We sell garden products online, straight to households, and want a robotic lawn mower for gardens with a buried boundary wire. It travels as a parcel, the customer sets it up alone, and a return costs us more than the margin on the next sale.

1. Volume is 20,000 a year. Parts and assembly should stay under 280 euros.
2. It cuts a 300 mm strip. The cutting height is set by hand, without tools, at least from 30 to 50 mm, and can be read at a glance.
3. It runs on 24 V, is rated at 85 W, and mows for 4.5 hours on a charge in ordinary grass.
4. It mows at 15 to 25 m/min, and climbs and holds on banks of 30 degrees.
5. It measures at most 800 x 550 x 300 mm and weighs at most 20 kg. One person can carry it.
6. It lives outdoors in sun and rain: IP44.
7. It docks with the charging station that we already stock. This needs two round contacts on the nose, 8 mm across, 94 mm apart, 96 mm above the lawn and at least 18 mm proud; 29.4 V, 2 A. Our adapter's 5.5 x 2.5 mm plug must fit too.
8. It follows our boundary wire, obeys our 433 MHz remote, and goes home when it rains.
9. The blade stops within 2 s when the mower is lifted, tipped or held by its carrying grip, or when the stop button is pressed. The button must work without software. IEC 60335-2-107 applies.
10. It slows for people and pets. When it touches an obstacle ahead at mowing speed, it notices, and nothing breaks.
11. Customers change the blade and the wheels with hex keys, without opening anything that is sealed, and reach the main switch without tools.

**Design reasoning**

**What a 30 degree bank asks**

I plan for 18 kg, 2 under the limit. Uphill, with a rolling drag of 0.1, each of two driven wheels of 110 mm radius needs 18 × 9.81 × (0.5 + 0.1 × 0.87) × 0.11 / 2 = 5.7 N m. At 29 rpm such a wheel runs 20 m/min. A 56 mm planetary gearmotor rated at 10 N m and 30 rpm covers both.

I estimate the centre of mass 100 mm ahead of the axle and 130 mm high, so the mower tips backward at atan(100/130) = 38 degrees. The 2.3 kg battery therefore lies ahead of the axle, centred at 82 mm. In the main board's place, 65 mm behind it, it would move the centre of mass back by 147 × 2.3 / 18 = 19 mm, and tipping would start at 32 degrees.

The casters touch the lawn 375 mm ahead of the axle. Nose down on 30 degrees, the drive wheels carry 0.46 of the weight and must hold 0.5 of it. Their lugs would need 0.5 / 0.46 = 1.1, more than grass gives. Nose uphill they carry 0.81 and push with 0.59, which asks for 0.73. So from 20 degrees, where nose down asks for 0.60, the controller turns the mower and backs it down.

For that, a third wire coil stands 62 mm behind the axle, and an ultrasonic sensor looks out of the shell's rear wall, 205 mm up. The tail is 108 mm past the wire when its coil crosses it; the nose is 115 mm past when the front coils do.

**Layouts weighed**

| Question | Chosen | Alternative | Why it loses |
|---|---|---|---|
| Front support | two casters, 240 apart | one in the middle | To swing clear of the blade shield it must stand 226 ahead of the blade's axis, beyond the tub's present front wall. The mower grows, and one lift sensor is left |
| Cutter | rigid two-armed blade | steel disc with swinging blades | A disc of 110 radius, 1.5 thick, has 0.0027 kg m², four times the whole rotor chosen, and can't stop in 2 s with the same brake. A plastic disc could, but it adds pivots that clog and wear |
| Height setting | geared knob, under one turn | knob on the lead screw | 35 mm at a 4 mm lead is 8.75 turns, which no simple dial can show |
| Touch sensing | the whole shell slides | separate bumper strip | another large moulding, with a moving gap that fills with grass |
| Chassis | moulded tub | folded steel tray | about 1.5 kg heavier at 1.5 mm, and every seat is an added piece |

**A blade that stops in two seconds**

The blade turns at 4,000 rpm on a brushed 65 W motor: 65 / 419 rad/s = 0.155 N m. Brushed motors serve the cost aim, and a single changeover relay can brake one through a resistor. Blade, hub and rotor have about 0.0007 kg m², and I estimate 1.6 s to rest. Stopping time grows with inertia: a parallel bar 36 mm wide would bring the total to 0.0010 and the time to 2.3 s. So the arms taper to 17 mm and widen to 24 only at the cutting edges.

A rigid blade strikes harder than a swinging one. The shield's wall is therefore closed to 4 mm below it, with short teeth under that.

**One dial for the height**

Motor, blade and shield rise together in a cup on two 10 mm rods with linear ball bushes. A Tr16 x 4 screw lifts the cup. A 120-tooth gear under the knob turns the screw's 12-tooth pinion, so 1 mm of height is 9 degrees of knob, and the range of 25 to 60 mm takes 315 degrees. The disc under the knob has a tick each millimetre and a figure each 5 mm, since 36 bare ticks would have to be counted. The figures are 5.5 mm high, and all marks are sunk 0.4 mm and filled with black paint. The index stands ahead of the knob, which would hide it from someone at the nose if it stood behind. The screw's lead angle is about 5 degrees, so friction should hold it; vibration has to confirm that. A rubber bellows closes the gap between cup and tub.

**The shell as bumper**

The shell slides 14 mm rearward on four pegs. Two springs of 2.1 N/mm each hold it forward with 23 N, rising to 82 N at the stop. Over the stroke they take (23 + 82) / 2 × 0.014 = 0.73 J. At 0.33 m/s the mower carries 0.5 × 18 × 0.33² = 1.0 J, so the wheel motors must brake away the rest. Two sealed switches should open in the first 3 mm, which leaves 11 mm for that.

The fenders clear the tyres by only 3 mm. They are screwed to the fixed inner cover, because on a sliding shell they would hit the tyres.

**Lifting, gripping, tipping**

Each caster stem is loose in its bushes. Lifted, it drops up to 22 mm and takes a magnet away from a Hall switch. Raising only the tail leaves the casters loaded, so the handle has a touch electrode and the main board a tilt sensor. The stop button's closed contact feeds both relay coils: opening it cuts the wheel motors and brakes the blade without software.

At 180 N the grip acts 45 mm from the handle's feet. Its screws are 42 mm apart in height, so two of them take 180 × 45 / 42 / 2 = 96 N each.

**Wheel bearings**

On level ground a drive wheel carries about 65 N, 28 mm outside the outer of two 6001 bearings that stand 15 mm apart. The outer one sees 65 × 43 / 15 = 186 N. Across a 30 degree bank, half the weight pulls sideways; if one tyre took it all, that would add 88 × 110 / 15 = 645 N. The sum is well under the 2,360 N static rating of a 6001. The 12 mm shaft then bends at (65 × 28 + 88 × 110) / 170 mm³ = 68 MPa, against a yield point of about 340 for C45.

**Materials and processes at 20,000 a year**

This volume pays for moulds. Glass-filled nylon goes mainly where load passes; the large inner cover is ABS, to save cost.

| Pieces | Material | Process |
|---|---|---|
| Shell, lid, fenders, sensor holders | ASA, for sunlight | moulded |
| Tub, handle, motor cup, guide drum, bearing housings, rims, hub caps, caster forks | PA6-GF30 | moulded; housings then bored in one pass, to align bearings and seal |
| Inner cover, panel tray, knob, marked disc | ABS | moulded; the disc's marks painted |
| Blade shield | PP-GF30 | moulded |
| Guide shoes, hinge blocks, height gear | acetal | moulded |
| Pinion, caster wheels | PA6 | moulded |
| Tyres; bellows, stem caps, sensor sleeves | natural rubber; EPDM | rubber moulding |
| Seals, battery pad; panel film; window | foam; PET; PC | die-cut |
| Blade | stainless 420 | stamped, hardened, ground |
| Blade hub | aluminium 6061-T6 | turned |
| Drive hubs | stainless | sintered with the flatted bore |
| Caster stems, rain probes; charging pins | stainless 304; brass | cold-headed |
| Battery strap; handle electrode | galvanised steel; stainless 304 | stamped |
| Bumper springs | stainless spring wire | coiled |
| Circuit boards | FR4 | etched, placed |

Moulding asks for draft: 1.5 degrees on the tub, 4 on the steps of the shell's top.

**Bought parts and leads**

Motors, battery, bearings, caster axles, rods, screw and nut, shaft seals, switches, sensors and connectors are bought. The battery feeds a 15 A fuse. Nose contacts and charge socket each have their own diode. The shell's leads meet in one sealed 8-way plug. The blade motor's lead has a loop for 35 mm of lift. The stop button's lead carries 24 V, so it has a plug series of its own that fits no sensor socket.

**Assembly and service**

Casters and drive units go into the tub first, then the cutter with its rods and drum, the boards, battery and handle. The cover closes on a foam ring. Fenders follow, then the shell, which four screws hold from below. Bellows, shield, blade and drive wheels come last.

The blade comes off with two M5 screws and a 3 mm key, a drive wheel with one M6 screw and a 4 mm key. The same key frees a caster wheel, whose axle is a shoulder screw; a clipped axle would ask for pliers. The shoulder is 40 mm long and the fork 39.7 mm wide, so the screw can't pinch the fork onto the wheel. Its nut is pressed into the fork. Main switch, fuse and height knob lie under the lid.

**Check against the brief**

Changes that this table calls for aren't in the model yet; its gearmotors, for one, have no brakes.

| Need | Verdict |
|---|---|
| 1 Cost | not costed; ABS cover, brushed motors and hand height setting serve it. Parts and assembly, with the brakes, must be priced against the 280 euros before release |
| 2 Cut and height | cut and range met: 300 mm; 25 to 60 mm. Reading at a glance met once the lid is open: the dial has a tick each millimetre and a figure each 5 mm |
| 3 Power and running time | to be tested. The blade motor at full rating takes 3.3 × 24 = 79 W, which leaves 6 W for all else. On level lawn the wheels need 18 × 9.81 × 0.1 × 0.33 = 5.8 W before losses, and the logic up to 2.5 W, so the controller must hold the blade's power back to stay within 85 W. 4.5 h on 240 Wh allows a mean of 53 W; at 85 W it is 2.8 h. If the mean measured in ordinary grass is above 53 W, the pack must grow |
| 4 Speed and slope | speed met, 20 m/min; torque met, 5.7 of 10 N m. Grip with the nose uphill, where the lugs need 0.73, is to be tested; nose down they would need 1.1, so the mower goes down steep banks tail first. Holding missed: no brake locks the wheels, so on a bank it can roll away when stopped or switched off. The two motors end 15 mm apart, too close to add brakes, so before release both gearmotors must give way to a kind with a shorter motor and a built-in brake that closes without current. Its torque must stay well above 5.7 N m; it adds cost and draws on the battery. Still to be worked out: whether motor, brake and leads fit into the 101 mm between gearbox and the mower's middle, how warm the shorter motor gets, what the brake takes of the mean 53 W, and how the main board feeds it. To hold on 30 degrees, each brake must bear 18 × 9.81 × 0.5 × 0.11 / 2 = 4.9 N m at the wheel. Nose down, locked drive wheels would still slide: either the casters must brake too, or the buyer must say whether holding with the nose uphill is enough |
| 5 Size and mass | size met: 700 x 480 x 270 mm over contacts, fenders and stop button. Mass is estimated at 18 kg, to be weighed; carrying it by the tail handle is to be tested |
| 6 IP44 | to be tested |
| 7 Docking | sizes met: 8 mm contacts, 94 apart, 96 high, about 21 proud of the shell round them; adapter socket under the lid. Docking to be tested: the contacts reach only about 14 beyond the nose's lower edge, and sit on the sliding shell, which gives way above 23 N. The buyer must tell us the station's contact force and shape; if the nose would strike first, its lower edge must move back or the contacts grow longer |
| 8 Wire, remote, rain | coils, receiver and probes fitted; to be tested |
| 9 Blade stop and standard | stop without software met; 1.6 s and the standard to be tested |
| 10 Obstacles | to be tested. Two ultrasonic sensors look ahead and one behind. The switches feel only the front; hits at side or tail must show in wheel current and speed. Down steep banks the tail leads, and no spring softens a hit there, so the test must include it |
| 11 Service | met for blade, drive wheels, caster wheels and main switch |

In the parcel, a cut-out in the packing keeps the nose contacts clear of the box wall. At 240 Wh the battery is over the 100 Wh limit for simplified shipping, so the parcel is dangerous goods (UN 3481): the pack needs its UN 38.3 report, and we need a carrier that accepts it. A drop test of the packed mower and a trial of setting it up alone are also open.

design.py (build123d, millimetres) builds the pieces and their assembly, and ends with product, the parts list, where each made piece names the folder of its shop programs. Its other words: bodies: what moves as one, the first standing still; joins: how the copies of a body hold; joints: a tree, each at 0 in the pose drawn; stops: copies that meet at the end of a range; couples: gears, screws, belts and cables; followers: pushed along until they touch; rolls: how it runs on the floor; springs: their two ends; cables: drawn only; order: each copy with the way it comes from, and how far; show: about six seconds of the product at work; along: threaded on before the wire is fixed; slings: cloth or cord fast to two bodies; yearly: how many are made in a year; spec: the ratings, loads, sizes and flows of such a product; drives: what moves each axis; unit: two parts of one bought reducer or screw. Part 1 of 4:

FILE: design.py
"""Robotic lawn mower, 24 V, 300 mm cut. x runs across, y rearward from the drive axle, z up from the lawn."""

import functools
import math

from build123d import *


# ---- Shell
SKIRT_Z, SIDE_X, SIDE_LEAN = 59, 221, 7  # lower edge, half width there, lean of the sides
TAIL_CORNER = ((191, 169), (232, 55))  # the line along which the sides draw in, from the rear face forward
TAIL_Z = 148  # lower edge behind the wheels
SHELL_WALL, STEP_WALL = 3.5, 2.6  # thinner at the steps, whose corners would sink
# Lines from nose to tail, one row a station: middle (y, z), shoulder (x, y, z), valley (x, y, z), cheek (y, z), fullness of shoulder and cheek
STATIONS = [((-517, 40), (98, -504, 40), (162, -482, 40), (-453, 40), 2, 11),
            ((-515, 72), (99, -502, 72), (162, -478, 70), (-452, 68), 2, 11),
            ((-510, 102), (102, -496, 102), (161, -468, 98), (-450, 95), 2, 11),
            ((-494, 134), (108, -480, 133), (160, -452, 126), (-443, 120), 2, 11),
            ((-468, 164), (118, -458, 162), (160, -432, 151), (-427, 141), 2, 11),
            ((-434, 192), (130, -425, 187), (163, -403, 172), (-400, 157), 2, 10),
            ((-390, 215), (141, -381, 211), (168, -365, 191), (-359, 168), 2, 8),
            ((-340, 233), (148, -334, 229), (175, -322, 206), (-312, 177), 2, 6),
            ((-270, 246), (156, -266, 243), (183, -260, 219), (-255, 186), 1, 3),
            ((-170, 254), (161, -168, 251), (190, -165, 228), (-165, 196), 1, 1),
            ((-40, 256), (164, -40, 254), (193, -40, 233), (-40, 204), 1, 0),
            ((70, 255), (168, 70, 253), (192, 70, 235), (70, 207), 1, 0),
            ((190, 252), (173, 190, 251), (190, 190, 235), (190, 207), 1, 0)]
BLENDS = (2, 2, 7)  # half widths of the blends along shoulder, valley and cheek
CHANNEL_DEEP, CHANNEL_END, STEP_DRAFT = 6, 58, 4
BONNET_BLENDS, CHANNEL_BLENDS, LID_BLEND = (4, 1.5), (1.5,), 1.5  # at the top of each step, and at the bonnet's foot
CHANNEL_EDGE = [(0, -472, 160), (45, -469, 162), (82, -461, 167), (104, -447, 176), (114, -425, 191), (121, -390, 210), (133, -312, 236), (143, -216, 249), (148, -90, 254), (150, CHANNEL_END, 254)]
BONNET_EDGE = [(0, -424, 198), (30, -422, 199), (56, -415, 203), (71, -400, 209), (80, -364, 225), (87, -323, 237)]
DECK_FRONT, DECK_HALF = -29.6, (100, 108)  # the raised field that carries the panel
FENDER_R, FENDER_X, FENDER_LIP, FENDER_EDGE, FENDER_BEAD, FENDER_GAP = 124, 240, 3, 7, 4, 1.5
FENDER_OPEN_R, FENDER_LEAN, FENDER_STEP = 113, 0.7, (98, 86)
FENDER_WALL, TONGUE_X, TONGUE_Y = 3.5, 162, (-22, 70)  # the tongue reaches in under the shell
FENDER_SCREWS, FENDER_SEAT_Z, FENDER_FOOT = [(173, -8), (173, 22)], 225, 4
WHEEL_WAY_Y, WHEEL_WAY_R = -1, FENDER_R + FENDER_BEAD  # the shell's arch, which the fender's bead hides
ARCH_AT, ARCH_R, ARCH_DEEP, ARCH_FADE = (-392, 72), 94, 1.6, ((-330, 142), (-420, 59))  # the false wheel arch, and the line where it runs out
PIN_X, PIN_Z, PIN_D, PIN_LONG, PIN_SEAT = 47, 96, 8, 23, -507
PIN_GRIP, PIN_STUD, PIN_THIN_NUT = 4.5, 15, 2.5  # a thin nut holds the pin, and the lug lies between it and the lock nut, with no plastic in the clamp
POD_X, POD_Y, POD_W, POD_TOP, POD_AXIS_Z = 116, (-227, -64), 25, (266, 250.5), 253
POD_Z, POD_WALL, POD_TAB, SONAR_D, SONAR_L, SLEEVE_D = 227, 2.5, 8, 14, 10, 17
TAIL_SONAR, TAIL_GROMMET_AT = (0, 168.1, 205), (-70, 80)  # its sleeve stands in a recess of the rear face, 1 deep, which leaves a pod's wall
PANEL_AT, PANEL_SIZE, PANEL_Z, FILM_T = (0, 20), (148, 62), 257, 0.25
WINDOW_AT, WINDOW_SIZE = (23, 2), (84, 14)
PANE_SIZE, PANE_T = (90, 19), 2  # the film laps over its edge
STOP_AT, STOP_COLLAR_D, STOP_HEAD_D, STOP_HIGH = (-49, 22), 36, 25, 12
STOP_D, STOP_TRAVEL = 22, 2.5  # standard 22 mm panel hole
SPRUE_AT, SPRUE_SPOT = (-30, -3), (7, 0.2)  # under the film: the drill that takes the sprue off, and how deep its rim goes
KEYS = [(x, 28) for x in (-7, 13, 33, 53)]  # keys under the film
PROBES, PROBE_Z, PROBE_D, PROBE_HIGH, PROBE_STUD = [(-4.5, 84), (4.5, 84)], 255.5, 5, 2.5, 10
TRAY_Y, TRAY_SIZE, TRAY_R, TRAY_Z, TRAY_WALL, TRAY_FLANGE = 38, (168, 116), 10, (204, 240), 2.5, 3  # it shuts in all that lies under the panel
TRAY_SCREWS, TRAY_GROMMET_AT = [(x, TRAY_Y + y) for x in (-92, 92) for y in (-40, 40)], (0, 74)
KERB_W, KERB_Z, TRAY_SEAL_W, TRAY_SEAL_T = 2.4, TRAY_Z[1] + 2, 5, 3

# ---- Lid
LID_Y, LID_HALF, LID_WALL, DIMPLE_Y, DIMPLE_D = (-322, -34), (88, 100), 3, -302, 30
HINGE_Y, HINGE_Z, HINGE_PIN, HINGE_OPEN = -39, 247.5, (3, 28), 100
HINGE_X, HINGE_W, HINGE_FOOT_Z, HINGE_SCREW_Y = 84, 20, 232, -53
LID_FEET, LID_FOOT_Z, GUTTER_Z, GUTTER_WALL = [(-76, -311), (76, -311)], 233, 240, 2.5
LATCH_Y, LATCH_Z, LATCH_D, LATCH_L, LATCH_TIP, LATCH_TRAVEL, STRIKE = -311, 228, 8, 21, 5.5, (-1.8, 4), (10, 1)
LID_EYE, LEDGE_Z = (66, -179, 236.5), 218  # where a lanyard is screwed to the lid, and to the well
LANYARD_L, LANYARD_D, EYE_T = 250, 2, 0.8
WELL_HALF, WELL_Y, WELL_Z = 74, (-298, -66), 206  # the opening under the lid

# ---- Drive wheels; places along the axle count from the middle of the mower
AXLE_Z, WHEEL_X, WHEEL_W, TYRE_R, RIM_R, CAP_R = 110, 215, 40, 110, 101, 29
SPOKES, SPOKE_W, GROOVE_W, POCKET_R, POCKET_DEEP, DISH, HUB_RING = 5, 27, 13, (41, 90), 13, 4, (35, 1.5)
LUGS, LUG_L, LUG_HIGH = 40, 10, 4
RIM_WALL, BEADS, BEAD_W, BEAD_HIGH, HUB_AF, HUB_X = 3.5, 10, 4.4, 1.4, 26, (200, 220)
GEARMOTOR_X, GEARBOX, DRIVE_CAN, DRIVE_PILOT, DRIVE_PCD = 163, (56, 61.5), (52, 92), (32, 2), 44
AXLE_D, AXLE_FLATS, AXLE_END, HUB_PLAY, HUB_BOSS, WHEEL_WASHER = 12, 10, 217, 0.05, (12, 6), (6.4, 18, 1.6)
HOUSING_T, HOUSING_BOLT, HOUSING_SPIGOT, HOUSING_END, AXLE_BEARING_X = 4, 27, 61, 198.5, (168, 183)
B6001, B608 = (12, 28, 8, 17.1), (8, 22, 7, 12.5)  # ISO 15 ball bearings: bore, outside, width, inner ring

# ---- Chassis and inner cover
TUB_HALF, TUB_Y, TUB_R, TUB_WALL, TUB_DRAFT = 152, (-425, 106), 40, 4, 1.5
RIM_Z, DECK_Z, BAY_Z, BAY_Y, TROUGH_Z, TROUGH_Y = 150, 102, 88, -133.5, 72, -40
FLOOR_Z = DECK_Z + TUB_WALL
SEAL_W, SEAL_HIGH, SEAL_GROOVE, SEAL_DEEP, FLANGE_W = 4, 3, 4.6, 2.2, 4.6
EAR_X, EAR_Y = TUB_HALF + 10, (TUB_Y[0] - 10, TUB_Y[1] + 10)
RIM_SCREWS = [*[(s * EAR_X, y) for s in (1, -1) for y in (-375, -235, -95, 48)], *[(x, y) for y in EAR_Y for x in (-38, 38)]]
COVER_Z, COVER_TOP, COVER_WALL, COVER_NOSE = RIM_Z + SEAL_DEEP, 182, 3.5, ((TUB_Y[0], 164), (-388, 182))
COVER_CORNER = ((140, -400, 177), (1, -0.85, 1))  # a point and the normal of the bevel that lets the shell's cheek slide over it
TURRET_HALF, TURRET_Y, TURRET_Z = 85, (-304, -40), 204
GUIDES = [(s * x, y, z) for s in (1, -1) for x, y, z in ((176, -330, 168), (100, 129, 222))]  # where the shell slides on the cover
BUMP_TRAVEL, GUIDE_D, GUIDE_FLOAT, SHOE_D, SHOE_FLANGE, SHOE_PLAY = 14, 8, 1.5, 12, (22, 2), 0.3
SPRING_X, SPRING_Y, SPRING_D, SPRING_WIRE, SPRING_FREE, SPRING_COILS = 60, (-372, -338), 14, 1.4, 39.5, 8
SPRING_Z, FINGER_WAY, RAIL_W = COVER_TOP + 8, 6.6, 1.8  # a spring lies on two rails, and the shell's finger runs between them, under its lowest wire
SWITCHES, SWITCH_Z, SWITCH_HOLES = [(x, -350) for x in (22, -22)], COVER_TOP + 3, [(-11.1, 5.15), (11.1, -5.15)]  # V3 microswitch
LEVER_AT, LEVER_L, LEVER_PRESSED, LEVER_FREE, FINGER_W = (-11.5, 8.2), 26, -2.5, 9, 3
FINGER_TIP_Z, FINGER_RAMP = COVER_TOP + 1, 6.5  # the ramp at a finger's tip presses the free lever in as the shell is lowered
FUSE_AT, POWER_AT, SOCKET_AT, GROMMET_AT, VENT_AT, BULKHEAD_AT = (-42, -100), (0, -100), (42, -100), (0, -374), (-110, -40), (118, 50)
SMALL_GASKET, LARGE_GASKET, GASKET_GAP = (12.2, 16, 1), (22, 26, 1), 0.8  # bore, outside, thickness; the gap that they are squeezed to
BONDED_SEAL, PROBE_SEAL = (5.05, 9, 1), (3.05, 6.35, 1)  # under the heads of the motors' M5 screws, and of the rain probes
BATTERY_Y, BATTERY_SIZE, BATTERY_Z, PAD_T = -82, (200, 92, 65), BAY_Z + TUB_WALL + 3, 3  # it lies ahead of the axle, and keeps the nose down on a 30 degree bank
PACK_PLUG = (-23, -14, 152)  # where the leads leave the pack's plug
STRAP_W, STRAP_T, STRAP_R, STRAP_X, STRAP_Z, STRAP_SCREW_X, STRAP_END = 24, 1.2, 2, 102, 106, 114, 122
HANDLE_X, HANDLE_Y, HANDLE_Z, HANDLE_BOLT = 70, TUB_Y[1] + 11, 105, 21
HANDLE_SIZE, HANDLE_WALL, HANDLE_GAP, ELECTRODE_SIZE, ELECTRODE_SCREW_X = (166, 28, 53), 3.5, 38, (112, 16, 0.5), 46
COILS, COIL_D, COIL_L = [(50, -401), (-50, -401)], 12, 24
TAIL_COIL = (130, 62)  # beside the main board, for going down banks tail first

# ---- Casters
CASTERS, CASTER_R, CASTER_W, TRAIL, DROP = [(120, -400), (-120, -400)], 40, 26, 25, 22
STEM_D, STEM_COLLAR, CASTER_AXLE_D, FORK_GAP, FORK_LEG = 7.8, (12, 2), 7.95, 30, 4.85  # the stem is loose in its bushes, so that it falls by its own weight
BUSH, TOWER_D, TOWER_Z, CAP_SKIRT, MAGNET = (8, 10, 7.5, 15, 1), 17, 121, 4, (6, 3)  # flanged bush: bore, outside, length, flange, its height
CLIP = (7, 14, 0.9)  # DIN 6799: groove, outside, thickness
FORK_TOP, FORK_BOSS_Z = DECK_Z - BUSH[4] - STEM_COLLAR[1], 84
STEM_CLIP_Z = TOWER_Z + BUSH[4] + DROP
STEM_TOP = STEM_CLIP_Z + 3

# ---- Cutter, drawn at a cutting height of 40
BLADE_Y, BLADE_Z, CUT_RANGE, BLADE_R, BLADE_T, BLADE_EDGE, BLADE_BEVEL = -204, 40, (25, 60), 150, 1.5, 92, 25
BLADE_ROOT, BLADE_WAIST, BLADE_W = 36, 17, 24  # a light blade: with hub and rotor 0.0007 kg m2, which the brake stops in 1.6 s
BLADE_PCD, BLADE_PILOT, BLADE_HUB, BLADE_SHAFT, HUB_FLOOR = 42, 16, (56, 8, 24, 15), 10, 3.5  # the hub: flange and its height, boss and its height
MOTOR_Z, MOTOR_SIZE, MOTOR_PILOT, MOTOR_PCD = 69, (63, 88), (25, 2), 42
CUP_R, CUP_Z, CUP_WALL, LUG_W, LUG_T, SHIELD_PCD, VENT_Z = 44, (65, 156), 3.5, 44, 4.5, 73, 124
SHIELD_R, SHIELD_WALL, SHIELD_TEETH, SHIELD_RIM_Z, SHIELD_RIBS, RIB_Z = 158, 3, 40, (31, 36, 54), 12, 48  # its wall is closed to 4 under the blade
ROD_X, ROD_D, ROD_Z, ROD_SEAT, BALL_BUSH, BALL_BUSH_Z, CUP_PLAY = 62, 10, (FLOOR_Z, 183.5), 5.5, (19, 29), 128.5, 1.2  # the cup runs on two rods, clear of drum and collar
BUSH_SCREWS, BUSH_TOP, BUSH_WASHER = [(ROD_X, 13), (-ROD_X, 13)], BALL_BUSH_Z + BALL_BUSH[1], (3.2, 9, 0.8)  # their washers keep the bushes in
DRUM_Z, DRUM_WALL, DRUM_PCD, COLLAR_R, COLLAR_HIGH = (117.5, 184), 3.5, 114, 48, 5
BELLOWS_R, BELLOWS_WALL, BELLOWS_LIP_R, CUFF_R, TIE_SIZE = 63, 1.2, 40, 49.8, (3.6, 1.2)
MODULE, GEAR_TEETH, PINION_TEETH, SHIFT, GEAR_Z, GEAR_W = 1, 120, 12, 0.3, 188.5, 6
SCREW_D, SCREW_LEAD, SCREW_Z, JOURNAL_D, NUT_SIZE, NUT_PCD = 16, 4, (116, 183.5), B608[0], (24, 18, 42, 6), 33  # Tr16 x 4; nut: body, length, flange, its height
SCREW_OFF = MODULE * (GEAR_TEETH + PINION_TEETH) / 2
KNOB_TURN = 360 / SCREW_LEAD * PINION_TEETH / GEAR_TEETH  # degrees a millimetre
KNOB_SHAFT, KNOB_KEY, DISC_Z, DISC_D, DISC_T, KNOB_D, KNOB_HIGH = 19, 12, 207.5, 112, 2, 88, 22
RING_SEAT, RING_SEAT_Z, LEAD_IN = (19.3, 23.3), TURRET_Z - 0.6, (1.4, 20)  # for the 19 x 2.4 O-ring, to ISO 3601-2: shaft and bore, floor, length and angle of the lead-ins

# ---- Boards. Sockets: name, kind, x, y on the board
BOARD_T = 1.6
MAIN_AT, MAIN_SIZE = (0, 65, TROUGH_Z + TUB_WALL + 14), (230, 64)
MAIN_HOLES = [*[(x, y) for x in (-110, 110) for y in (-16, 16)], (0, -27), (-21, 16), (44, 16)]
MAIN_SOCKETS = {"right wheel": ("power", -88, 26), "pins": ("power", -66, 26), "socket": ("power", -53, 26), "pack": ("heavy", -36, 26), "switch": ("heavy", -18, 26),
                "blade power": ("heavy", 34, 26), "left wheel": ("power", 88, 26), "tail coil": (2, 101, 26),
                "right lift": (3, -102, -27), "right coil": (2, -88, -27), "right bump": (2, -74, -27), "right pulse": (3, -61, -27), "panel": (4, -42, -27), "stop": ("stop", -22, -27),
                "handle": (2, 20, -27), "blade signal": (5, 41, -27), "left pulse": (3, 61, -27), "left bump": (2, 74, -27), "left coil": (2, 88, -27), "left lift": (3, 102, -27)}
MAIN_MODULES = {"receiver": (64, -4), "tilt": (52, 21)}
DRIVER_AT, DRIVER_SIZE = (113, -214, FLOOR_Z + 10), (62, 104)
DRIVER_HOLES = [(x, y) for x in (-26, 26) for y in (-47, 47)]
DRIVER_SOCKETS = {"power": ("heavy", 16, 42), "motor": ("heavy", -23, 36), "signal": (5, 0, -47)}
LUG_SHEET = 0.75  # thickness of a ring lug
POWER_PINS = {"power": (3.96, 1.7), "heavy": (5, 1.8)}  # JST VH and XT30: pitch and hole
LIFT_Z, LIFT_SIZE, LIFT_HOLES, LIFT_SOCKETS = COVER_Z, (30, 44), [(-10, 8), (10, 8)], {"out": (3, 0, 17)}
LIFT_AT, STAND_D = [(x, y + 16, LIFT_Z) for x, y in CASTERS], 9
DISPLAY_AT, DISPLAY_SIZE = (23, 24, 242.2), (104, 72)
BUZZER_AT, SOUND_VENT = (-20, 14.5), (8, 14, 0.3)  # under it, in the tray: hole, patch and its thickness
SOUND_AT = (DISPLAY_AT[0] + BUZZER_AT[0], DISPLAY_AT[1] + BUZZER_AT[1])
DISPLAY_HOLES = [(x, y) for x in (-47, 47) for y in (-8, 21)]
DISPLAY_SOCKETS = {"tail sonar": (3, -46, 30), "right sonar": (3, -34, 30), "rain": (2, -18, 30), "main": (4, 12, 30), "left sonar": (3, 34, 30)}
PEGS, PEG_D = [(-EAR_X, BLADE_Y), (EAR_X, BLADE_Y), *[(0, y) for y in EAR_Y]], 5  # in slots that point at the knob's axis, they centre the cover on it
SIGNAL_D, SHEATH_D, BULKHEAD_LEADS = 1.4, 3.5, (28, 27)  # a wire, a cable of two to four, and how far ahead and how high they leave the shell's plug
GROMMETS = {"Grommet": (12, COVER_WALL, 4, SIGNAL_D), "Tray grommet": (20, TRAY_WALL, 4, SHEATH_D), "Sensor grommet": (8, TRAY_WALL, 1, SHEATH_D), "Handle grommet": (10, TUB_WALL, 1, SIGNAL_D)}  # hole, wall, ways, their size
STRETCH, SEAT_GRIP = 0.979, 0.09  # free bore of a rubber piece over its seat; what a bearing's seat is under size
CORNER_R, ROOT_R = 2, 1  # radii inside the corner between two walls, and at the root of a tall rib, a boss or a flange
SCAR_GAP = 0.8  # room for a gate's scar
SHUT_OFF = 3  # lean of an edge along which the halves of a mould shut on each other
PILOT = {2.9: 2.3, 3.5: 2.7, 4.2: 3.3}  # cored holes for thread-forming screws

ADD, CUT, KEEP = Mode.ADD, Mode.SUBTRACT, Mode.INTERSECT


# ---- Features that the pieces share. Each works in the open BuildPart, at its Locations.
def slope(degrees):
    return math.tan(math.radians(degrees))


def post(d, z0, z1, draft=0.0, mode=ADD):
    """A round post or hole, d across at z0, that narrows toward z1."""
    base, high = Plane((0, 0, z0), (1, 0, 0), (0, 0, z1 - z0)), abs(z1 - z0)
    add(Solid.make_cone(d / 2, d / 2 - high * slope(draft), high, base) if draft else Solid.make_cylinder(d / 2, high, base), mode=mode)


def drafted(face, z0, z1, draft):
    """The face, laid at z0 and drawn to z1; it narrows on the way."""
    way = Vector(0, 0, z1 - z0)
    face = (face if face.normal_at().dot(way) > 0 else -face).moved(Location((0, 0, z0)))
    solid = Solid.extrude(face, way)
    return solid.draft([f for f in solid.faces() if abs(f.normal_at().Z) < 0.5], Plane((0, 0, z0), z_dir=way), draft) if draft else solid


def outline(points, r=0):
    wire = Wire.make_polygon([Vector(*p) for p in points])
    return Face(wire).fillet_2d(r, wire.vertices()) if r else Face(wire)


def oblong(w, l, r=0):
    return outline([(-w / 2, -l / 2), (w / 2, -l / 2), (w / 2, l / 2), (-w / 2, l / 2)], r)


def pad(w, l, z0, z1, draft=0.0, r=0, mode=ADD):
    """A block, rib or pocket, w by l at z0, that narrows toward z1."""
    add(drafted(oblong(w, l, r), z0, z1, draft), mode=mode)


def turned(points, mode=ADD):
    """A section of (radius, z) points, revolved about z."""
    add(Solid.revolve(outline([(r, 0, z) for r, z in points]), 360, Axis.Z), mode=mode)


def across(points, x0, x1, mode=ADD):
    """A section of (y, z) points, extruded from x0 to x1."""
    add(Solid.extrude(outline([(x0, y, z) for y, z in points]), (x1 - x0, 0, 0)), mode=mode)


def along(points, y0, y1, mode=ADD):
    """A section of (x, z) points, extruded from y0 to y1."""
    add(Solid.extrude(outline([(x, y0, z) for x, z in points]), (0, y1 - y0, 0)), mode=mode)


def boss(screw, top, root, deep=None):
    """A boss for a thread-forming screw, from its face at top to its root, with the cored hole."""
    post(2.2 * screw + 2 * abs(top - root) * slope(0.7), root, top, 0.7)
    post(PILOT[screw], top, top + math.copysign(deep or abs(top - root), root - top), mode=CUT)


def d_shape(d, flat, z0, z1, mode=ADD):
    """A shaft or bore of diameter d with one flat; flat is the size across it."""
    x = flat - d / 2
    y = math.sqrt(d * d / 4 - x * x)
    rim = Wire([Edge.make_three_point_arc((x, y, z0), (-d / 2, 0, z0), (x, -y, z0)), Edge.make_line((x, -y, z0), (x, y, z0))])
    add(Solid.extrude(Face(rim), (0, 0, z1 - z0)), mode=mode)


def flatted(d, flats, z0, z1, mode=ADD):
    """A shaft or bore of diameter d with two flats; flats is the size across them."""
    add(Solid.make_cylinder(d / 2, z1 - z0, Plane((0, 0, z0))) & drafted(oblong(flats, 2 * d), z0, z1, 0), mode=mode)


def ring_of(pcd, count, start=45):
    return [(pcd / 2 * math.cos(a), pcd / 2 * math.sin(a)) for a in (math.radians(start + 360 * k / count) for k in range(count))]


def facing(at, z_dir, x_dir=None):
    return Location(Plane(at, x_dir or ((0, 0, -1) if z_dir[0] else (1, 0, 0)), z_dir))


def nearest(edges, spot):
    return min(edges, key=lambda e: (e @ 0.5 - Vector(spot)).length)


def roots(builder, z):
    """The edges along which something stands on, or hangs from, the flat face at height z."""
    return [e for face in builder.faces().filter_by(Plane.XY) if abs(face.center().Z - z) < 0.01 for wire in face.inner_wires() for e in wire.edges()]


def both(solid):
    return [solid, solid.mirror(Plane.YZ)]


# ---- The outer form
def side_x(z):
    return SIDE_X - (z - SKIRT_Z) * math.tan(math.radians(SIDE_LEAN))


def flip(p):
    return Vector(-p.X, p.Y, p.Z)


def net(depth):
    """The left half's lines, depth under the outer face: crown, shoulder, its flank, valley, the cheek's flank, cheek, side."""
    side = Vector(math.cos(math.radians(SIDE_LEAN)), 0, math.sin(math.radians(SIDE_LEAN)))
    edges = [(Vector(0, *m), Vector(s), Vector(v), Vector(side_x(c[1]), *c)) for m, s, v, c, *_ in STATIONS]
    rows = []
    for k, (middle, shoulder, valley, cheek) in enumerate(edges):
        ways = [(b - a).normalized() for a, b in zip(edges[max(k - 1, 0)], edges[min(k + 1, len(edges) - 1)])]
        full = lambda a, b, way, by: (a + b) / 2 + (b - a).cross(way).normalized() * by
        row = [Vector(0, 2 * middle.Y - shoulder.Y, 2 * middle.Z - shoulder.Z), shoulder, full(shoulder, valley, ways[1], STATIONS[k][4]), valley,
               full(valley, cheek, ways[2], STATIONS[k][5]), cheek, cheek + ways[3].cross(side).normalized() * 20]
        ways = [ways[0], ways[1], ways[1], ways[2], ways[2], ways[3]]
        sunk = []
        for a, p, b, way in zip([flip(shoulder), *row], row, row[1:], ways):
            m, n = (p - a).cross(way).normalized(), (b - p).cross(way).normalized()
            sunk.append(p - (m + n) * (depth / (1 + m.dot(n))))
        sunk.append(sunk[-1] + row[-1] - cheek)
        if k == 0:
            sunk = [Vector(p.X + (p.Z - middle.Z) * side.Z * (j > 4) / side.X, p.Y, middle.Z) for j, p in enumerate(sunk)]
        if k == len(edges) - 1:
            sunk = [Vector(p.X, middle.Y, p.Z) for p in sunk]
        rows.append(sunk)
    return rows


@functools.cache
def skin(depth=0):
    """The body as one solid, depth under its outer face. It runs on past the skirt and the tail."""
    between = lambda a, p, b: (a + p * 2 + b) / 4
    rows = []
    for row in net(depth):
        half = []
        for k, blend in zip((1, 3, 5), BLENDS):
            a, b = (row[k] + (row[j] - row[k]).normalized() * blend for j in (k - 1, k + 1))
            half += [between(half[-1] if half else flip(a), row[k - 1], a), a, between(a, row[k], b), b]
        rows.append([*map(flip, half[:0:-1]), *half])
    steps = [0.0]
    for a, b in zip(STATIONS, STATIONS[1:]):
        steps.append(steps[-1] + math.dist(a[1], b[1]))
    lines = [Edge.make_spline(list(line), parameters=steps) for line in zip(*rows)]
    bands = [Shell.make_loft([Wire([e]) for e in lines[k:k + 3]]).face() for k in range(0, len(lines) - 2, 2)]
    low, rear = rows[0][0].Z, rows[-1][0].Y
    corners = [Vector(rows[0][k].X, rear, low) for k in (0, -1)]
    floor = [Edge.make_line(rows[0][k], c) for k, c in zip((0, -1), corners)]
    posts = [Edge.make_line(rows[-1][k], c) for k, c in zip((0, -1), corners)]
    sill = Edge.make_line(*corners)
    faces = [Face(Wire([lines[k], floor[k], posts[k]])) for k in (0, -1)]
    faces.append(Face(Wire([*(b.edges().sort_by(Axis.Z)[0] for b in bands), *floor, sill])))
    faces.append(Face(Wire([*(b.edges().sort_by(Axis.Y)[-1] for b in bands), *posts, sill])))
    return Solid(Shell(bands + faces)).fix()


def field(edge, opens, grow=0):
    """An upright prism whose rim runs through edge and its mirror image, closed straight across. opens: 1 widens upward, -1 narrows."""
    half = [Vector(p) for p in edge]
    line = [*map(flip, half[:0:-1]), *half]
    ways = [(line[min(k + 1, len(line) - 1)] - line[max(k - 1, 0)]) for k in range(len(line))]
    steps = [0.0]
    for a, b in zip(line, line[1:]):
        steps.append(steps[-1] + math.hypot(b.X - a.X, b.Y - a.Y))
    rims = []
    for z in (135, 275):
        curve = [Vector(p.X, p.Y, z) + Vector(w.Y, -w.X).normalized() * (grow + opens * (z - p.Z) * slope(STEP_DRAFT)) for p, w in zip(line, ways)]
        back = edge[-1][1] + grow + opens * (z - edge[-1][2]) * slope(STEP_DRAFT)
        curve[0], curve[-1] = (Vector(p.X, back, z) for p in (curve[0], curve[-1]))
        rims.append(Wire([Edge.make_spline(curve, parameters=steps), Edge.make_line(curve[-1], curve[0])]))
    return Solid.make_loft(rims, ruled=True)


def channel(grow=0, back=0):
    """The plan of the sunk channel: all round the bonnet and under the lid, up to the deck, whose front is set back so far."""
    front, rear = (w - grow + 20 * slope(STEP_DRAFT) for w in DECK_HALF)
    y = DECK_FRONT + grow + back - 20 * slope(STEP_DRAFT)
    deck = drafted(outline([(-front, y), (front, y), (rear, CHANNEL_END + 20), (-rear, CHANNEL_END + 20)]), PANEL_Z - 21, 280, STEP_DRAFT)
    return field(CHANNEL_EDGE, 1, grow).cut(field(BONNET_EDGE, -1, -grow), deck)


def plan(inset, r=0):
    """The upright prism that trims the tail and its corners."""
    (x0, y0), (x1, y1) = TAIL_CORNER
    rim = outline([(x1, -560), (x1, y1), (x0, y0), (-x0, y0), (-x1, y1), (-x1, -560)]).outer_wire()
    prism = drafted(Face(rim.offset_2d(3.5 - inset, kind=Kind.INTERSECTION)), 30, 280, 1.1)
    return prism.fillet(r, [nearest(prism.edges(), (s * x0, y0, 155)) for s in (1, -1)]) if r else prism


def arch(r, x0, x1, y=0, spread=0.6):
    """A wheel arch of radius r from x0 to x1; its legs spread for the draft."""
    a, low = math.radians(spread), 40
    side, high, foot = r * math.cos(a), AXLE_Z + r * math.sin(a), r / math.cos(a) + (AXLE_Z - low) * math.tan(a)
    points = [Vector(x0, y + v, z) for v, z in ((-foot, low), (-side, high), (0, AXLE_Z + r), (side, high), (foot, low))]
    rim = Wire([Edge.make_three_point_arc(*points[1:4]), *(Edge.make_line(points[i], points[j]) for i, j in ((3, 4), (4, 0), (0, 1)))])
    return Solid.extrude(Face(rim), (x1 - x0, 0, 0))


def false_arch():
    (y0, z0), (y1, z1) = ARCH_FADE
    a, b, c = Vector(side_x(z0), y0, z0), Vector(side_x(z1), y1, z1), Vector(side_x(ARCH_AT[1]) - ARCH_DEEP, ARCH_AT[0] + ARCH_R, ARCH_AT[1])
    with BuildPart() as recess:
        with Locations(facing((0, *ARCH_AT), (1, 0, 0))):
            post(2 * ARCH_R, 200, 240)
        split(bisect_by=Plane(a, z_dir=(b - a).cross(c - a)), keep=Keep.TOP)
    return recess.part


def under_edge(*wheel_ways):
    """All that lies under the lower edge of shell and fenders."""
    with BuildPart() as under:
        across([(-700, 0), (-700, SKIRT_Z), (0, SKIRT_Z), (5, TAIL_Z), (300, TAIL_Z), (300, 0)], -400, 400)
        for way in wheel_ways:
            add(way)
    return under.part


def shell_arches():
    return both(arch(WHEEL_WAY_R, 150, 400, WHEEL_WAY_Y, 1.5))


def pin_holes():
    with BuildPart() as holes:
        with Locations(*[facing((s * PIN_X, PIN_SEAT, PIN_Z), (0, -1, 0)) for s in (1, -1)]):
            turned([(0, -PIN_GRIP - 0.5), (2.65, -PIN_GRIP - 0.5), (2.65, 0), (PIN_D / 2 + 0.2, 0), (PIN_D / 2 + 1.2, 60), (0, 60)])
    return holes.solids()


@functools.cache
def shell_outside():
    with BuildPart() as form:
        add(skin())
        add(plan(0), mode=KEEP)
        add(channel() - skin(CHANNEL_DEEP), mode=CUT)
        for edge, blends in ((BONNET_EDGE, BONNET_BLENDS), (CHANNEL_EDGE, CHANNEL_BLENDS)):
            for deep, r in zip((0, CHANNEL_DEEP + 1), blends):
                fillet(min(form.edges(), key=lambda e: (e @ 0.5 - Vector(edge[0]) + Vector(0, 0, deep)).length), r)
        add(both(false_arch()), mode=CUT)
        with Locations(PANEL_AT):
            pad(*PANEL_SIZE, PANEL_Z - 4, PANEL_Z, r=3)
        with Locations(*PROBES):
            post(PROBE_D + 2, PROBE_Z - 2, PROBE_Z)
        with Locations(*LID_FEET):
            post(6, LID_FOOT_Z - 3, LID_FOOT_Z)
    return form.part


def lever_face():
    """Where a finger of the shell holds a bump switch's lever down, from the switch's middle"""
    touch = Vector(LEVER_AT) + Vector(LEVER_L - FINGER_W, 0.9).rotate(Axis.Z, LEVER_PRESSED)
    return touch.X + FINGER_W / 2, touch.Y


def tray_plan(grow):
    """The middle line of the kerb round the panel's parts, grown all round"""
    return oblong(TRAY_SIZE[0] + 2 * grow, TRAY_SIZE[1] + 2 * grow, TRAY_R + grow).moved(Location((0, TRAY_Y)))


def gutter(inset, top):
    """The trough under the lid's hinge, from side to side"""
    trough = drafted(oblong(2 * LID_HALF[1] + 2, 24.2 - 2 * inset), top, GUTTER_Z - GUTTER_WALL + inset, 1)
    return trough.fillet(ROOT_R + GUTTER_WALL - inset, trough.edges().filter_by(Axis.X).group_by(Axis.Z)[0])


def hangers():
    """What hangs from the shell's roof: the gutter, the kerb, fingers, pegs and bosses"""
    roof, finger, (u, v) = WELL_Z + 52, COVER_TOP + 48, lever_face()
    with BuildPart() as parts:
        with Locations((0, HINGE_Y + 1.9)):
            add(gutter(0, roof) & drafted(oblong(2 * (HINGE_X - HINGE_W / 2 - 1.5), 40), roof, GUTTER_Z - 5, SHUT_OFF))  # it drains beside the hinge blocks
        with Locations((0, LATCH_Y)):
            post(18.6, LATCH_Z + 10, LATCH_Z - 3, 1)
            post(LATCH_D + 5, LATCH_Z - 3, LATCH_Z - 8, 1)
        add(drafted(tray_plan(KERB_W / 2), roof, KERB_Z, 0.5) - drafted(tray_plan(-KERB_W / 2), roof, KERB_Z, -0.5))
        with Locations(*TRAY_SCREWS):
            boss(2.9, TRAY_Z[1], roof, 10)
        with Locations(*[(s * SPRING_X, SPRING_Y[0]) for s in (1, -1)]):
            with Locations((0, -8)):
                pad(3.2, 16.8, finger, COVER_TOP + 0.8, 0.5)  # finger that bears on the spring
            with Locations((0, 7)):
                pad(3.2, 20, finger, COVER_TOP + SPRING_D + 1.8, 0.5)  # keeps the spring in its trough
        with Locations(*[(x + u, y + v) for x, y in SWITCHES]):
            with Locations((0, 7.02)):
                pad(FINGER_W + 0.7, 14.7, finger + 4, FINGER_TIP_Z, 0.5)
            across([(-1, FINGER_TIP_Z), (FINGER_RAMP, FINGER_TIP_Z), (-1, FINGER_TIP_Z + FINGER_RAMP + 1)], -FINGER_W, FINGER_W, mode=CUT)
        for x, y, z in GUIDES:
            shoulder = z + SHOE_FLANGE[1]
            end = shoulder - 2 * SHOE_FLANGE[1] - COVER_WALL - SHOE_PLAY
            with Locations((x, y)):
                post(GUIDE_D + 0.75, z + 40, shoulder, 0.5)
                for w, l in ((14.5, 2.9), (2.9, 21)):
                    pad(w, l, z + 40, shoulder, 0.55)  # these stand on the shoe, and take a knock at the nose
                turned([(0, shoulder), (GUIDE_D / 2, shoulder), (GUIDE_D / 2 - 0.07, end + 0.6), (GUIDE_D / 2 - 0.7, end), (0, end)])
                ceiling = max(spot.Z for spot, _ in skin(SHELL_WALL).find_intersection_points(Axis((x, y, 0), (0, 0, 1))))
                post(PILOT[4.2] + 0.15, end, ceiling, 0.55, mode=CUT)
        for s in (1, -1):
            with Locations((s * PIN_X, PIN_SEAT + PIN_GRIP - 5)):
                pad(13, 10.3, PIN_Z + 14, PIN_Z - 5.5, 0.5)
            for y, deep in ((POD_Y[0] - POD_TAB, 9), (POD_Y[1] + POD_TAB, 15)):
                with Locations((s * POD_X, y)):
                    boss(2.9, POD_Z + POD_WALL, 252, deep)
            with Locations(*[(s * (HINGE_X + v), HINGE_SCREW_Y) for v in (-5, 5)]):
                boss(2.9, HINGE_FOOT_Z + 3, 252, 10)
    return parts.solids()


@functools.cache
def shell_room():
    """The inside of the shell, less the well under the lid and all else that hangs in it"""
    ceiling = PANEL_Z - SHELL_WALL
    with BuildPart() as room:
        add(skin(SHELL_WALL))
        add(plan(SHELL_WALL, CORNER_R + 0.5), mode=KEEP)
        fillet(nearest(room.edges(), (0, TAIL_CORNER[0][1], ceiling)), SHELL_WALL / 2)
        add(channel(STEP_WALL, STEP_WALL) - skin(CHANNEL_DEEP + SHELL_WALL), mode=CUT)  # it leaves a full wall behind the hinge's slot
        fillet(nearest(room.edges(), (0, DECK_FRONT, ceiling)), STEP_WALL / 2)
        with Locations((0, sum(WELL_Y) / 2)):
            pad(2 * WELL_HALF + 6.9, WELL_Y[1] - WELL_Y[0] + 6.9, WELL_Z + 52, WELL_Z, 0.5, r=13, mode=CUT)
        fillet(room.edges(Select.NEW), SHELL_WALL / 2)
        with Locations(PANEL_AT):
            pad(PANEL_SIZE[0] - 3, PANEL_SIZE[1] - 5, ceiling - 4, ceiling, r=2)
        with Locations((0, PROBES[0][1])):
            pad(50, 14, ceiling - 4, ceiling - 1, r=2)
        with Locations(SPRUE_AT):
            turned([(0, ceiling + 1), (5, ceiling + 1), (5, ceiling), (1.5, ceiling - 0.8), (0, ceiling - 0.8)], mode=CUT)  # keeps the wall under the drill's point
        add(hangers(), mode=CUT)
        with Locations(*[(DISPLAY_AT[0] + x, DISPLAY_AT[1] + y) for x, y in DISPLAY_HOLES]):
            post(6.8, ceiling + 1, DISPLAY_AT[2] + BOARD_T, 0.7, mode=CUT)
            post(PILOT[2.9], DISPLAY_AT[2], ceiling + 0.5)
    return room.part


def ledge_y():
    """Where the lanyard ends on the shell, so that it is taut with the lid open"""
    x, y, z = LID_EYE
    hinge = Vector(0, HINGE_Y, HINGE_Z)
    eye = hinge + (Vector(x, y, z - EYE_T / 2) - hinge).rotate(Axis.X, -HINGE_OPEN)
    return round(eye.Y - math.sqrt(LANYARD_L ** 2 - (eye.Z - LEDGE_Z - EYE_T / 2) ** 2), 1)


def shell_windows():
    with BuildPart() as windows:
        with Locations((0, sum(WELL_Y) / 2)):
            pad(2 * WELL_HALF + 1, WELL_Y[1] - WELL_Y[0] + 1, WELL_Z + 57, WELL_Z - 2, 0.5, r=10.5)
        for s in (1, -1):
            with Locations((s * LID_EYE[0], ledge_y())):
                post(7, WELL_Z - 3, LEDGE_Z, 1, mode=CUT)
                with Locations((s * 6, 0)):
                    pad(12, 3.4, WELL_Z - 3, LEDGE_Z, 1, mode=CUT)
                post(PILOT[2.9], LEDGE_Z, LEDGE_Z - 9.5)
        with Locations((0, HINGE_Y + 1.9)):
            add(gutter(GUTTER_WALL, 264))  # for the hinge
        with Locations((0, LATCH_Y)):
            post(STRIKE[0] + 3.6, LATCH_Z + 12, LATCH_Z, 1)
            post(LATCH_D + 0.1, LATCH_Z, LATCH_Z - 9)
        with Locations(*[(s * POD_X, sum(POD_Y) / 2) for s in (1, -1)]):
            pad(POD_W + 1.4, POD_Y[1] - POD_Y[0] + 1.2, 254, 236, 0.6)
        with Locations(STOP_AT):
            post(STOP_D + 0.5, PANEL_Z + 1, PANEL_Z - 5, 1)
        with Locations(WINDOW_AT):
            pad(WINDOW_SIZE[0], WINDOW_SIZE[1] - 1, PANEL_Z + 1, PANEL_Z - 5, 1, r=1)
            pad(PANE_SIZE[0] + 0.4, PANE_SIZE[1] + 0.4, PANEL_Z + 1, PANEL_Z - PANE_T, r=2)
        with Locations(*KEYS):
            post(13, PANEL_Z + 1, PANEL_Z - 5, 1)
        with Locations(*PROBES):
            post(3.3, PANEL_Z + 1, PANEL_Z - 6)
    return windows.solids()


# ---- Shell and what it carries
def make_shell():
    with BuildPart() as shell:
        add(shell_outside())
        add(shell_room(), mode=CUT)
        add(under_edge(*shell_arches()), mode=CUT)
        add(shell_windows(), mode=CUT)
        add(pin_holes(), mode=CUT)
        with Locations(facing(TAIL_SONAR, (0, 1, 0))):
            post(SLEEVE_D + 2.6, 3, 0, 1, mode=CUT)
            post(SLEEVE_D, 1, -5, mode=CUT)
        with Locations((*SPRUE_AT, PANEL_Z)):
            r, deep = SPRUE_SPOT[0] / 2, SPRUE_SPOT[1]
            turned([(0, 1), (r, 1), (r, -deep), (0, -deep - r / slope(59))], mode=CUT)
    return shell.part


def flank_x(z, out):
    """The shell's side over the wheel, so far outside it."""
    _, _, (valley_x, _, valley_z), (_, cheek_z), *_ = STATIONS[-2]
    return out + (side_x(z) if z < cheek_z else side_x(cheek_z) + (valley_x - side_x(cheek_z)) * (z - cheek_z) / (valley_z - cheek_z))


def flank(out, low=40):
    return [(flank_x(z, out), z) for z in (low, STATIONS[-2][3][1], 250)]


def fender_form(inset):
    with BuildPart() as form:
        add(arch(FENDER_R - inset, TONGUE_X - 40, FENDER_X + 10))
        split(bisect_by=Plane((FENDER_X - min(inset, FENDER_LIP), 0, SKIRT_Z), z_dir=(1, 0, slope(FENDER_LEAN))), keep=Keep.BOTTOM)
        fillet([e for e in form.faces().sort_by(Axis.X)[-1].edges() if e.center().Z > 45], FENDER_EDGE - inset)
    return form.part


def fender_foot():
    """The underside of the bead where it runs out to the fender's edge, as (x, z)."""
    high, low = FENDER_STEP
    return [(flank_x(high, FENDER_GAP), high), (FENDER_X - FENDER_EDGE - 0.6, low)]


def fender_heel(low):
    """The line that runs on from the bead's foot down to low, where the recess under it ends, as (x, z)."""
    x, z = fender_foot()[1]
    return [(x, z), (x + (z - low) * slope(SHUT_OFF), low)]


def tongue_way():
    """The room between the tongue's two sides, which open upward"""
    (first, last), spread = TONGUE_Y, 50 * slope(SHUT_OFF)
    return Solid.extrude(outline([(0, first, 200), (0, last, 200), (0, last + spread, 250), (0, first - spread, 250)]), (FENDER_X, 0, 0))


def fender_bead():
    """The bead along the fender's root."""
    (x0, z0), (x1, z1) = fender_foot()
    root = lambda y: flank_x(AXLE_Z + math.sqrt(FENDER_R ** 2 - y ** 2), FENDER_GAP + 0.15)
    first, last = TONGUE_Y
    with BuildPart() as bead:
        along([(x0 - 9, z0 + 9 * (z0 - z1) / (x1 - x0)), (x1, z1), (x1, z1 + 5), *flank(FENDER_GAP + FENDER_BEAD, z0 + 2), (TONGUE_X, 250)], -150, 150)
        add(arch(FENDER_R + FENDER_BEAD, TONGUE_X, FENDER_X), mode=KEEP)
        inboard = outline([(0, first - 3, 200), *[(root(y), y, 200) for y in (first - 3, 0, last / 2, last + 3)], (0, last + 3, 200)])
        add(Solid.extrude(inboard, (50 * slope(0.7), 0, 50)) & tongue_way(), mode=CUT)
    return bead.part


def fender_room():
    """The inside, less the bosses and their ribs, and the recess under the bead's foot"""
    x0, z0 = fender_foot()[0]
    with BuildPart() as recess:
        across([(-150, z0 + 1), (-FENDER_R - 0.1, z0 + 1), (0.6 - FENDER_R, 40), (-150, 40)], x0 - 5, FENDER_X)
        along([(x0 - 5, 40), (x0 - 5, z0), (x0, z0), *fender_heel(40)], -150, 0, mode=KEEP)
    with BuildPart() as room:
        add(fender_form(FENDER_WALL))
        with Locations(*FENDER_SCREWS):
            post(15.4, FENDER_SEAT_Z + 8, FENDER_SEAT_Z, 1, mode=CUT)
            with Locations((12, 0)):
                pad(14, 2.6, FENDER_SEAT_Z + 8, FENDER_SEAT_Z, 1, mode=CUT)
            post(6.8, FENDER_SEAT_Z, FENDER_SEAT_Z + 1.5)  # for the spigot on the cover
        add([under_edge(arch(FENDER_OPEN_R, 190, 400, spread=SHUT_OFF)), recess.part])
    return room.part


def make_left_fender():
    """It is screwed to the chassis and stays clear of the tyre, while the shell slides by."""
    with BuildPart() as bounds:
        add(tongue_way())
        with Locations(facing((0, 0, AXLE_Z), (1, 0, 0))):
            r = FENDER_R - FENDER_WALL
            turned([(0, -1), (r + 60, -1), (r + 60, TONGUE_X + 60 * slope(0.8)), (r - 60, TONGUE_X - 60 * slope(0.8)), (0, TONGUE_X)], mode=CUT)  # the tongue's end, with its draft
        along([*flank(FENDER_GAP), (FENDER_X + 10, 250), (FENDER_X + 10, 40)], -150, 150)
    with BuildPart() as fender:
        add([fender_form(0), fender_bead()])
        add(bounds.part, mode=KEEP)
        add(fender_room(), mode=CUT)
        with Locations(*FENDER_SCREWS):
            post(9.8, FENDER_SEAT_Z + 12, FENDER_SEAT_Z + FENDER_FOOT, 1, mode=CUT)
            post(4.6, FENDER_SEAT_Z, FENDER_SEAT_Z + FENDER_FOOT, mode=CUT)
    return fender.part


def make_right_fender():
    with BuildPart() as fender:
        add(make_left_fender())
        mirror(about=Plane.YZ, mode=Mode.REPLACE)
    return fender.part


def make_guide_shoe():
    """Two of them on each peg of the shell clasp the slot in the cover"""
    (flange, thick), bore, long = SHOE_FLANGE, GUIDE_D / 2 + 0.1, (COVER_WALL + SHOE_PLAY) / 2
    with BuildPart() as shoe:
        turned([(bore, -long), (SHOE_D / 2 - 0.3, -long), (SHOE_D / 2, 0.3 - long), (SHOE_D / 2, 0), (flange / 2, 0), (flange / 2, thick), (bore + 0.4, thick), (bore, thick - 0.4)])
    return shoe.part


def tray_room():
    low, top = TRAY_Z
    with BuildPart() as room:
        add(drafted(tray_plan(-TRAY_SEAL_W / 2 - 0.5), top, low + TRAY_WALL, 1.5))
        fillet(room.edges().group_by(Axis.Z)[0], CORNER_R)
    return room.part


def make_panel_tray():
    low, top = TRAY_Z
    with BuildPart() as tray:
        add(drafted(tray_plan(TRAY_WALL - TRAY_SEAL_W / 2 - 0.5), top, low, 1.5))
        fillet(tray.edges().group_by(Axis.Z)[0], CORNER_R + TRAY_WALL)
        add(drafted(tray_plan(TRAY_SEAL_W / 2 + 0.5), top, top - TRAY_FLANGE, 1))
        fillet(roots(tray, top - TRAY_FLANGE), TRAY_WALL / 2)
        with Locations(*[(x - math.copysign(2, x), y) for x, y in TRAY_SCREWS]):
            pad(13, 9, top, top - TRAY_FLANGE, 1, r=4)
        add(tray_room(), mode=CUT)
        with Locations(*TRAY_SCREWS):
            post(3.3, top - TRAY_FLANGE, top, 1, mode=CUT)
        with Locations(TRAY_GROMMET_AT):
            post(GROMMETS["Tray grommet"][0], low, low + TRAY_WALL, mode=CUT)
        with Locations(TAIL_GROMMET_AT):
            post(GROMMETS["Sensor grommet"][0], low, low + TRAY_WALL, mode=CUT)
        with Locations(SOUND_AT):
            post(SOUND_VENT[0], low, low + TRAY_WALL, 1, mode=CUT)
    return tray.part


def make_tray_seal():
    with BuildPart() as seal:
        add(drafted(tray_plan(TRAY_SEAL_W / 2), 0, TRAY_SEAL_T, 0))
        add(drafted(tray_plan(-TRAY_SEAL_W / 2), 0, TRAY_SEAL_T, 0), mode=CUT)
    return seal.part


def lid_plan(inset=0):
    (front, rear), (narrow, wide) = LID_Y, LID_HALF
    return outline([(inset - narrow, front + inset), (narrow - inset, front + inset), (wide - inset, rear - inset), (inset - wide, rear - inset)], 3)


def lid_outside():
    sag = 1.2
    ball = (DIMPLE_D ** 2 / 4 + sag ** 2) / (2 * sag)
    spot, normal = max(skin().find_intersection_points(Axis((0, DIMPLE_Y, 0), (0, 0, 1))), key=lambda hit: hit[0].Z)
    with BuildPart() as form:
        add(drafted(lid_plan(), 225, 262, 1))
        add(skin(), mode=KEEP)
        fillet(form.faces().sort_by(Axis.Z)[-1].edges(), LID_BLEND)
        with Locations(spot + normal * (ball - sag)):
            Sphere(ball, mode=CUT)
    return form.part


def lid_room():
    """All under the lid, less its ribs, bosses, feet and hinge ears"""
    with BuildPart() as room:
        with Locations((0, sum(LID_Y) / 2)):
            pad(260, 340, 200, 270)
        add(skin(LID_WALL), mode=KEEP)
        with Locations(*LID_FEET):
            post(3.5, LID_FOOT_Z - LATCH_TRAVEL[0], LID_FOOT_Z + 6, mode=CUT)  # they stop the lid where the latch is pressed home
        with Locations((0, LATCH_Y)):
            post(STRIKE[0], LATCH_Z + LATCH_TIP + STRIKE[1], LATCH_Z + 12, mode=CUT)
        x, y, z = LID_EYE
        for s in (1, -1):
            with Locations((s * x, y)):
                pad(2.4, 190, 256, z + 1.5, 0.7, mode=CUT)
                post(6.6, 256, z, 0.7, mode=CUT)
                post(PILOT[2.9], z, z + 11)
            with Locations((s * (HINGE_X + HINGE_W / 2 + 2.3), HINGE_Y - 0.5)):
                pad(4, 9, 256, HINGE_Z - 4, 0.5, mode=CUT)
    return room.part


def lid_bores():
    with BuildPart() as bores:
        with Locations(*[facing((0, HINGE_Y, HINGE_Z), (s, 0, 0)) for s in (1, -1)]):
            post(HINGE_PIN[0] + 0.2, HINGE_X + HINGE_W / 2, 160)
    return bores.solids()


def make_lid():
    with BuildPart() as lid:
        add(lid_outside())
        add(lid_room(), mode=CUT)
        add(lid_bores(), mode=CUT)
    return lid.part


def make_hinge_block():
    """Its pin lies along z; y points up in the mower and x rearward"""
    foot, reach = HINGE_FOOT_Z - HINGE_Z, HINGE_SCREW_Y - HINGE_Y
    with BuildPart() as block:
        side = outline([(reach - 5, foot), (1, foot), (1, -4.5), (3.6, -2), (3.6, 3.6), (-3.6, 3.6), (-3.6, foot + 3), (reach - 5, foot + 3)], 1)
        add([drafted(side, 0, s * HINGE_W / 2, 0.5) for s in (1, -1)])
        grip = HINGE_PIN[0] / 2 - 0.04  # the pin is tight in the middle, and has a lead-in at each end
        half = [(grip, 4.5), (grip + 0.2, 5), (grip + 0.3, HINGE_W / 2), (0, HINGE_W / 2)]
        turned([*[(r, -z) for r, z in half[::-1]], *half], mode=CUT)
        with Locations(*[facing((reach, foot, z), (0, 1, 0)) for z in (-5, 5)]):
            post(6.8, 2, 3)
            post(6.8, 1, 0)
            post(3.2, -1, 4, mode=CUT)
    return block.part

def pod_form(inset, y0, y1):
    """The pod from y0 to y1: round in front, and flat where its tail sinks into the channel."""
    rims, long = [], POD_Y[1] - POD_Y[0]
    for y, lean in ((y0, 1), (y1, -1)):
        share = y / long
        high, r = POD_TOP[0] + share * (POD_TOP[1] - POD_TOP[0]) - POD_Z - inset, max(11.5 - 10 * share - inset, 0.8)
        low, half = -bool(inset), POD_W / 2 + 0.3 - inset
        face = outline([(-half, y, low), (half, y, low), (half - high * slope(0.7), y + lean * high * slope(0.7), high), (high * slope(0.7) - half, y + lean * high * slope(0.7), high)])
        rims.append(face.fillet_2d(r, face.vertices().sort_by(Axis.Z)[2:]).outer_wire())
    return Solid.make_loft(rims, ruled=True)


def pod_mouth():
    """The recess and the bore for the sensor's sleeve."""
    with BuildPart() as mouth:
        with Locations(facing((0, 0, POD_AXIS_Z - POD_Z), (0, -1, 0))):
            add(drafted(oblong(SLEEVE_D + 4.6, 27.4, 10.6).moved(Location((0, -2.8))), 30, -3, 1))
            post(SLEEVE_D, -3, -3 - POD_WALL - 0.6)
    return mouth.part


def make_sensor_holder():
    long = POD_Y[1] - POD_Y[0]
    with BuildPart() as holder:
        add(pod_form(0, 0, long))
        with Locations((0, long / 2)):
            pad(12, long + 2 * POD_TAB + 10, 0, POD_WALL, r=4)
        add(pod_form(POD_WALL, 3 + POD_WALL, long - POD_WALL), mode=CUT)
        add(pod_mouth(), mode=CUT)
        with Locations((0, -POD_TAB), (0, long + POD_TAB)):
            post(3.2, 0, POD_WALL, mode=CUT)
    return holder.part


def make_sensor_sleeve():
    with BuildPart() as sleeve:
        bore, r, barb = STRETCH * SONAR_D / 2, SLEEVE_D / 2, -POD_WALL - 0.2  # the barb catches behind the pod's wall
        turned([(bore, 1.2), (r + 1, 1.2), (r + 1, 0), (r + 0.2, 0), (r + 0.2, barb), (r + 0.6, barb - 0.3), (r - 0.4, -8), (bore, -8)])
    return sleeve.part


def make_panel_film():
    with BuildPart() as film:
        with Locations(PANEL_AT):
            pad(*PANEL_SIZE, 0, FILM_T, r=3)
        with Locations(WINDOW_AT):
            pad(*WINDOW_SIZE, 0, FILM_T, r=1, mode=CUT)
        with Locations(STOP_AT):
            post(STOP_D + 0.5, 0, FILM_T, mode=CUT)
    return film.part


def make_display_window():
    with BuildPart() as window:
        pad(*PANE_SIZE, 0, PANE_T, r=2)
    return window.part


def stud(d, high, thread, long, edge):
    with BuildPart() as piece:
        post(d, 0, high)
        fillet(piece.edges().sort_by(Axis.Z)[-1], edge)
        post(thread, 0, -long)
    return piece.part


def make_charging_pin():
    return stud(PIN_D, PIN_LONG, 5, PIN_STUD, 1.5)


def make_rain_probe():
    return stud(PROBE_D, PROBE_HIGH, 3, PROBE_STUD, 1)


# ---- Chassis
TUB_MID, TUB_LONG = sum(TUB_Y) / 2, TUB_Y[1] - TUB_Y[0]
SCREW_AT = (0, BLADE_Y - SCREW_OFF)
DRUM_SCREWS = [(x, BLADE_Y + y) for x, y in ring_of(DRUM_PCD, 4)]
HOUSING_BOLTS = [(a * HOUSING_BOLT, b * HOUSING_BOLT) for a in (1, -1) for b in (1, -1)]
HANDLE_BOLTS = [(a * HANDLE_X, HANDLE_Z + b * HANDLE_BOLT) for a in (1, -1) for b in (1, -1)]


def axle(side, x=0):
    """The frame of a drive unit: z points outward along the axle, x down."""
    return facing((side * x, 0, AXLE_Z), (side, 0, 0))


def rim_plan(grow):
    """The tub's outline at its rim, grown all round."""
    return oblong(2 * (TUB_HALF + grow), TUB_LONG + 2 * grow, TUB_R + grow).moved(Location((0, TUB_MID)))


def rim_band(inner, outer, z0, z1):
    return drafted(rim_plan(outer), z0, z1, 0) - drafted(rim_plan(inner), z0, z1, 0)


def ear(x, y):
    """Where a rim screw stands; y of that frame points at the tub."""
    return Location((x, y), 90 * math.copysign(1, x) if abs(x) > TUB_HALF else 90 + 90 * math.copysign(1, y))


def tub_form(inset):
    steps = [(BAY_Y, DECK_Z), (BAY_Y + 0.5, BAY_Z), (TROUGH_Y, BAY_Z), (TROUGH_Y + 1, TROUGH_Z)]
    hollow, edge = CORNER_R + inset, CORNER_R + TUB_WALL - inset
    with BuildPart() as form:
        add(drafted(rim_plan(-inset), RIM_Z, TROUGH_Z + inset, TUB_DRAFT))
        across([(y + inset, z + inset) for y, z in [(-500, DECK_Z), *steps, (-500, TROUGH_Z - 10)]], -200, 200, mode=CUT)
        for (y, z), r in zip(steps, (hollow, edge + 0.5) * 2):
            fillet(nearest(form.edges(), (0, y + inset, z + inset)), r)
        fillet(nearest(form.edges(), (0, TUB_Y[1], TROUGH_Z)), edge)  # it runs on all round the underside
    return form.part


def lift_stands():
    return [(x + u, y + v) for x, y, _ in LIFT_AT for u, v in LIFT_HOLES]
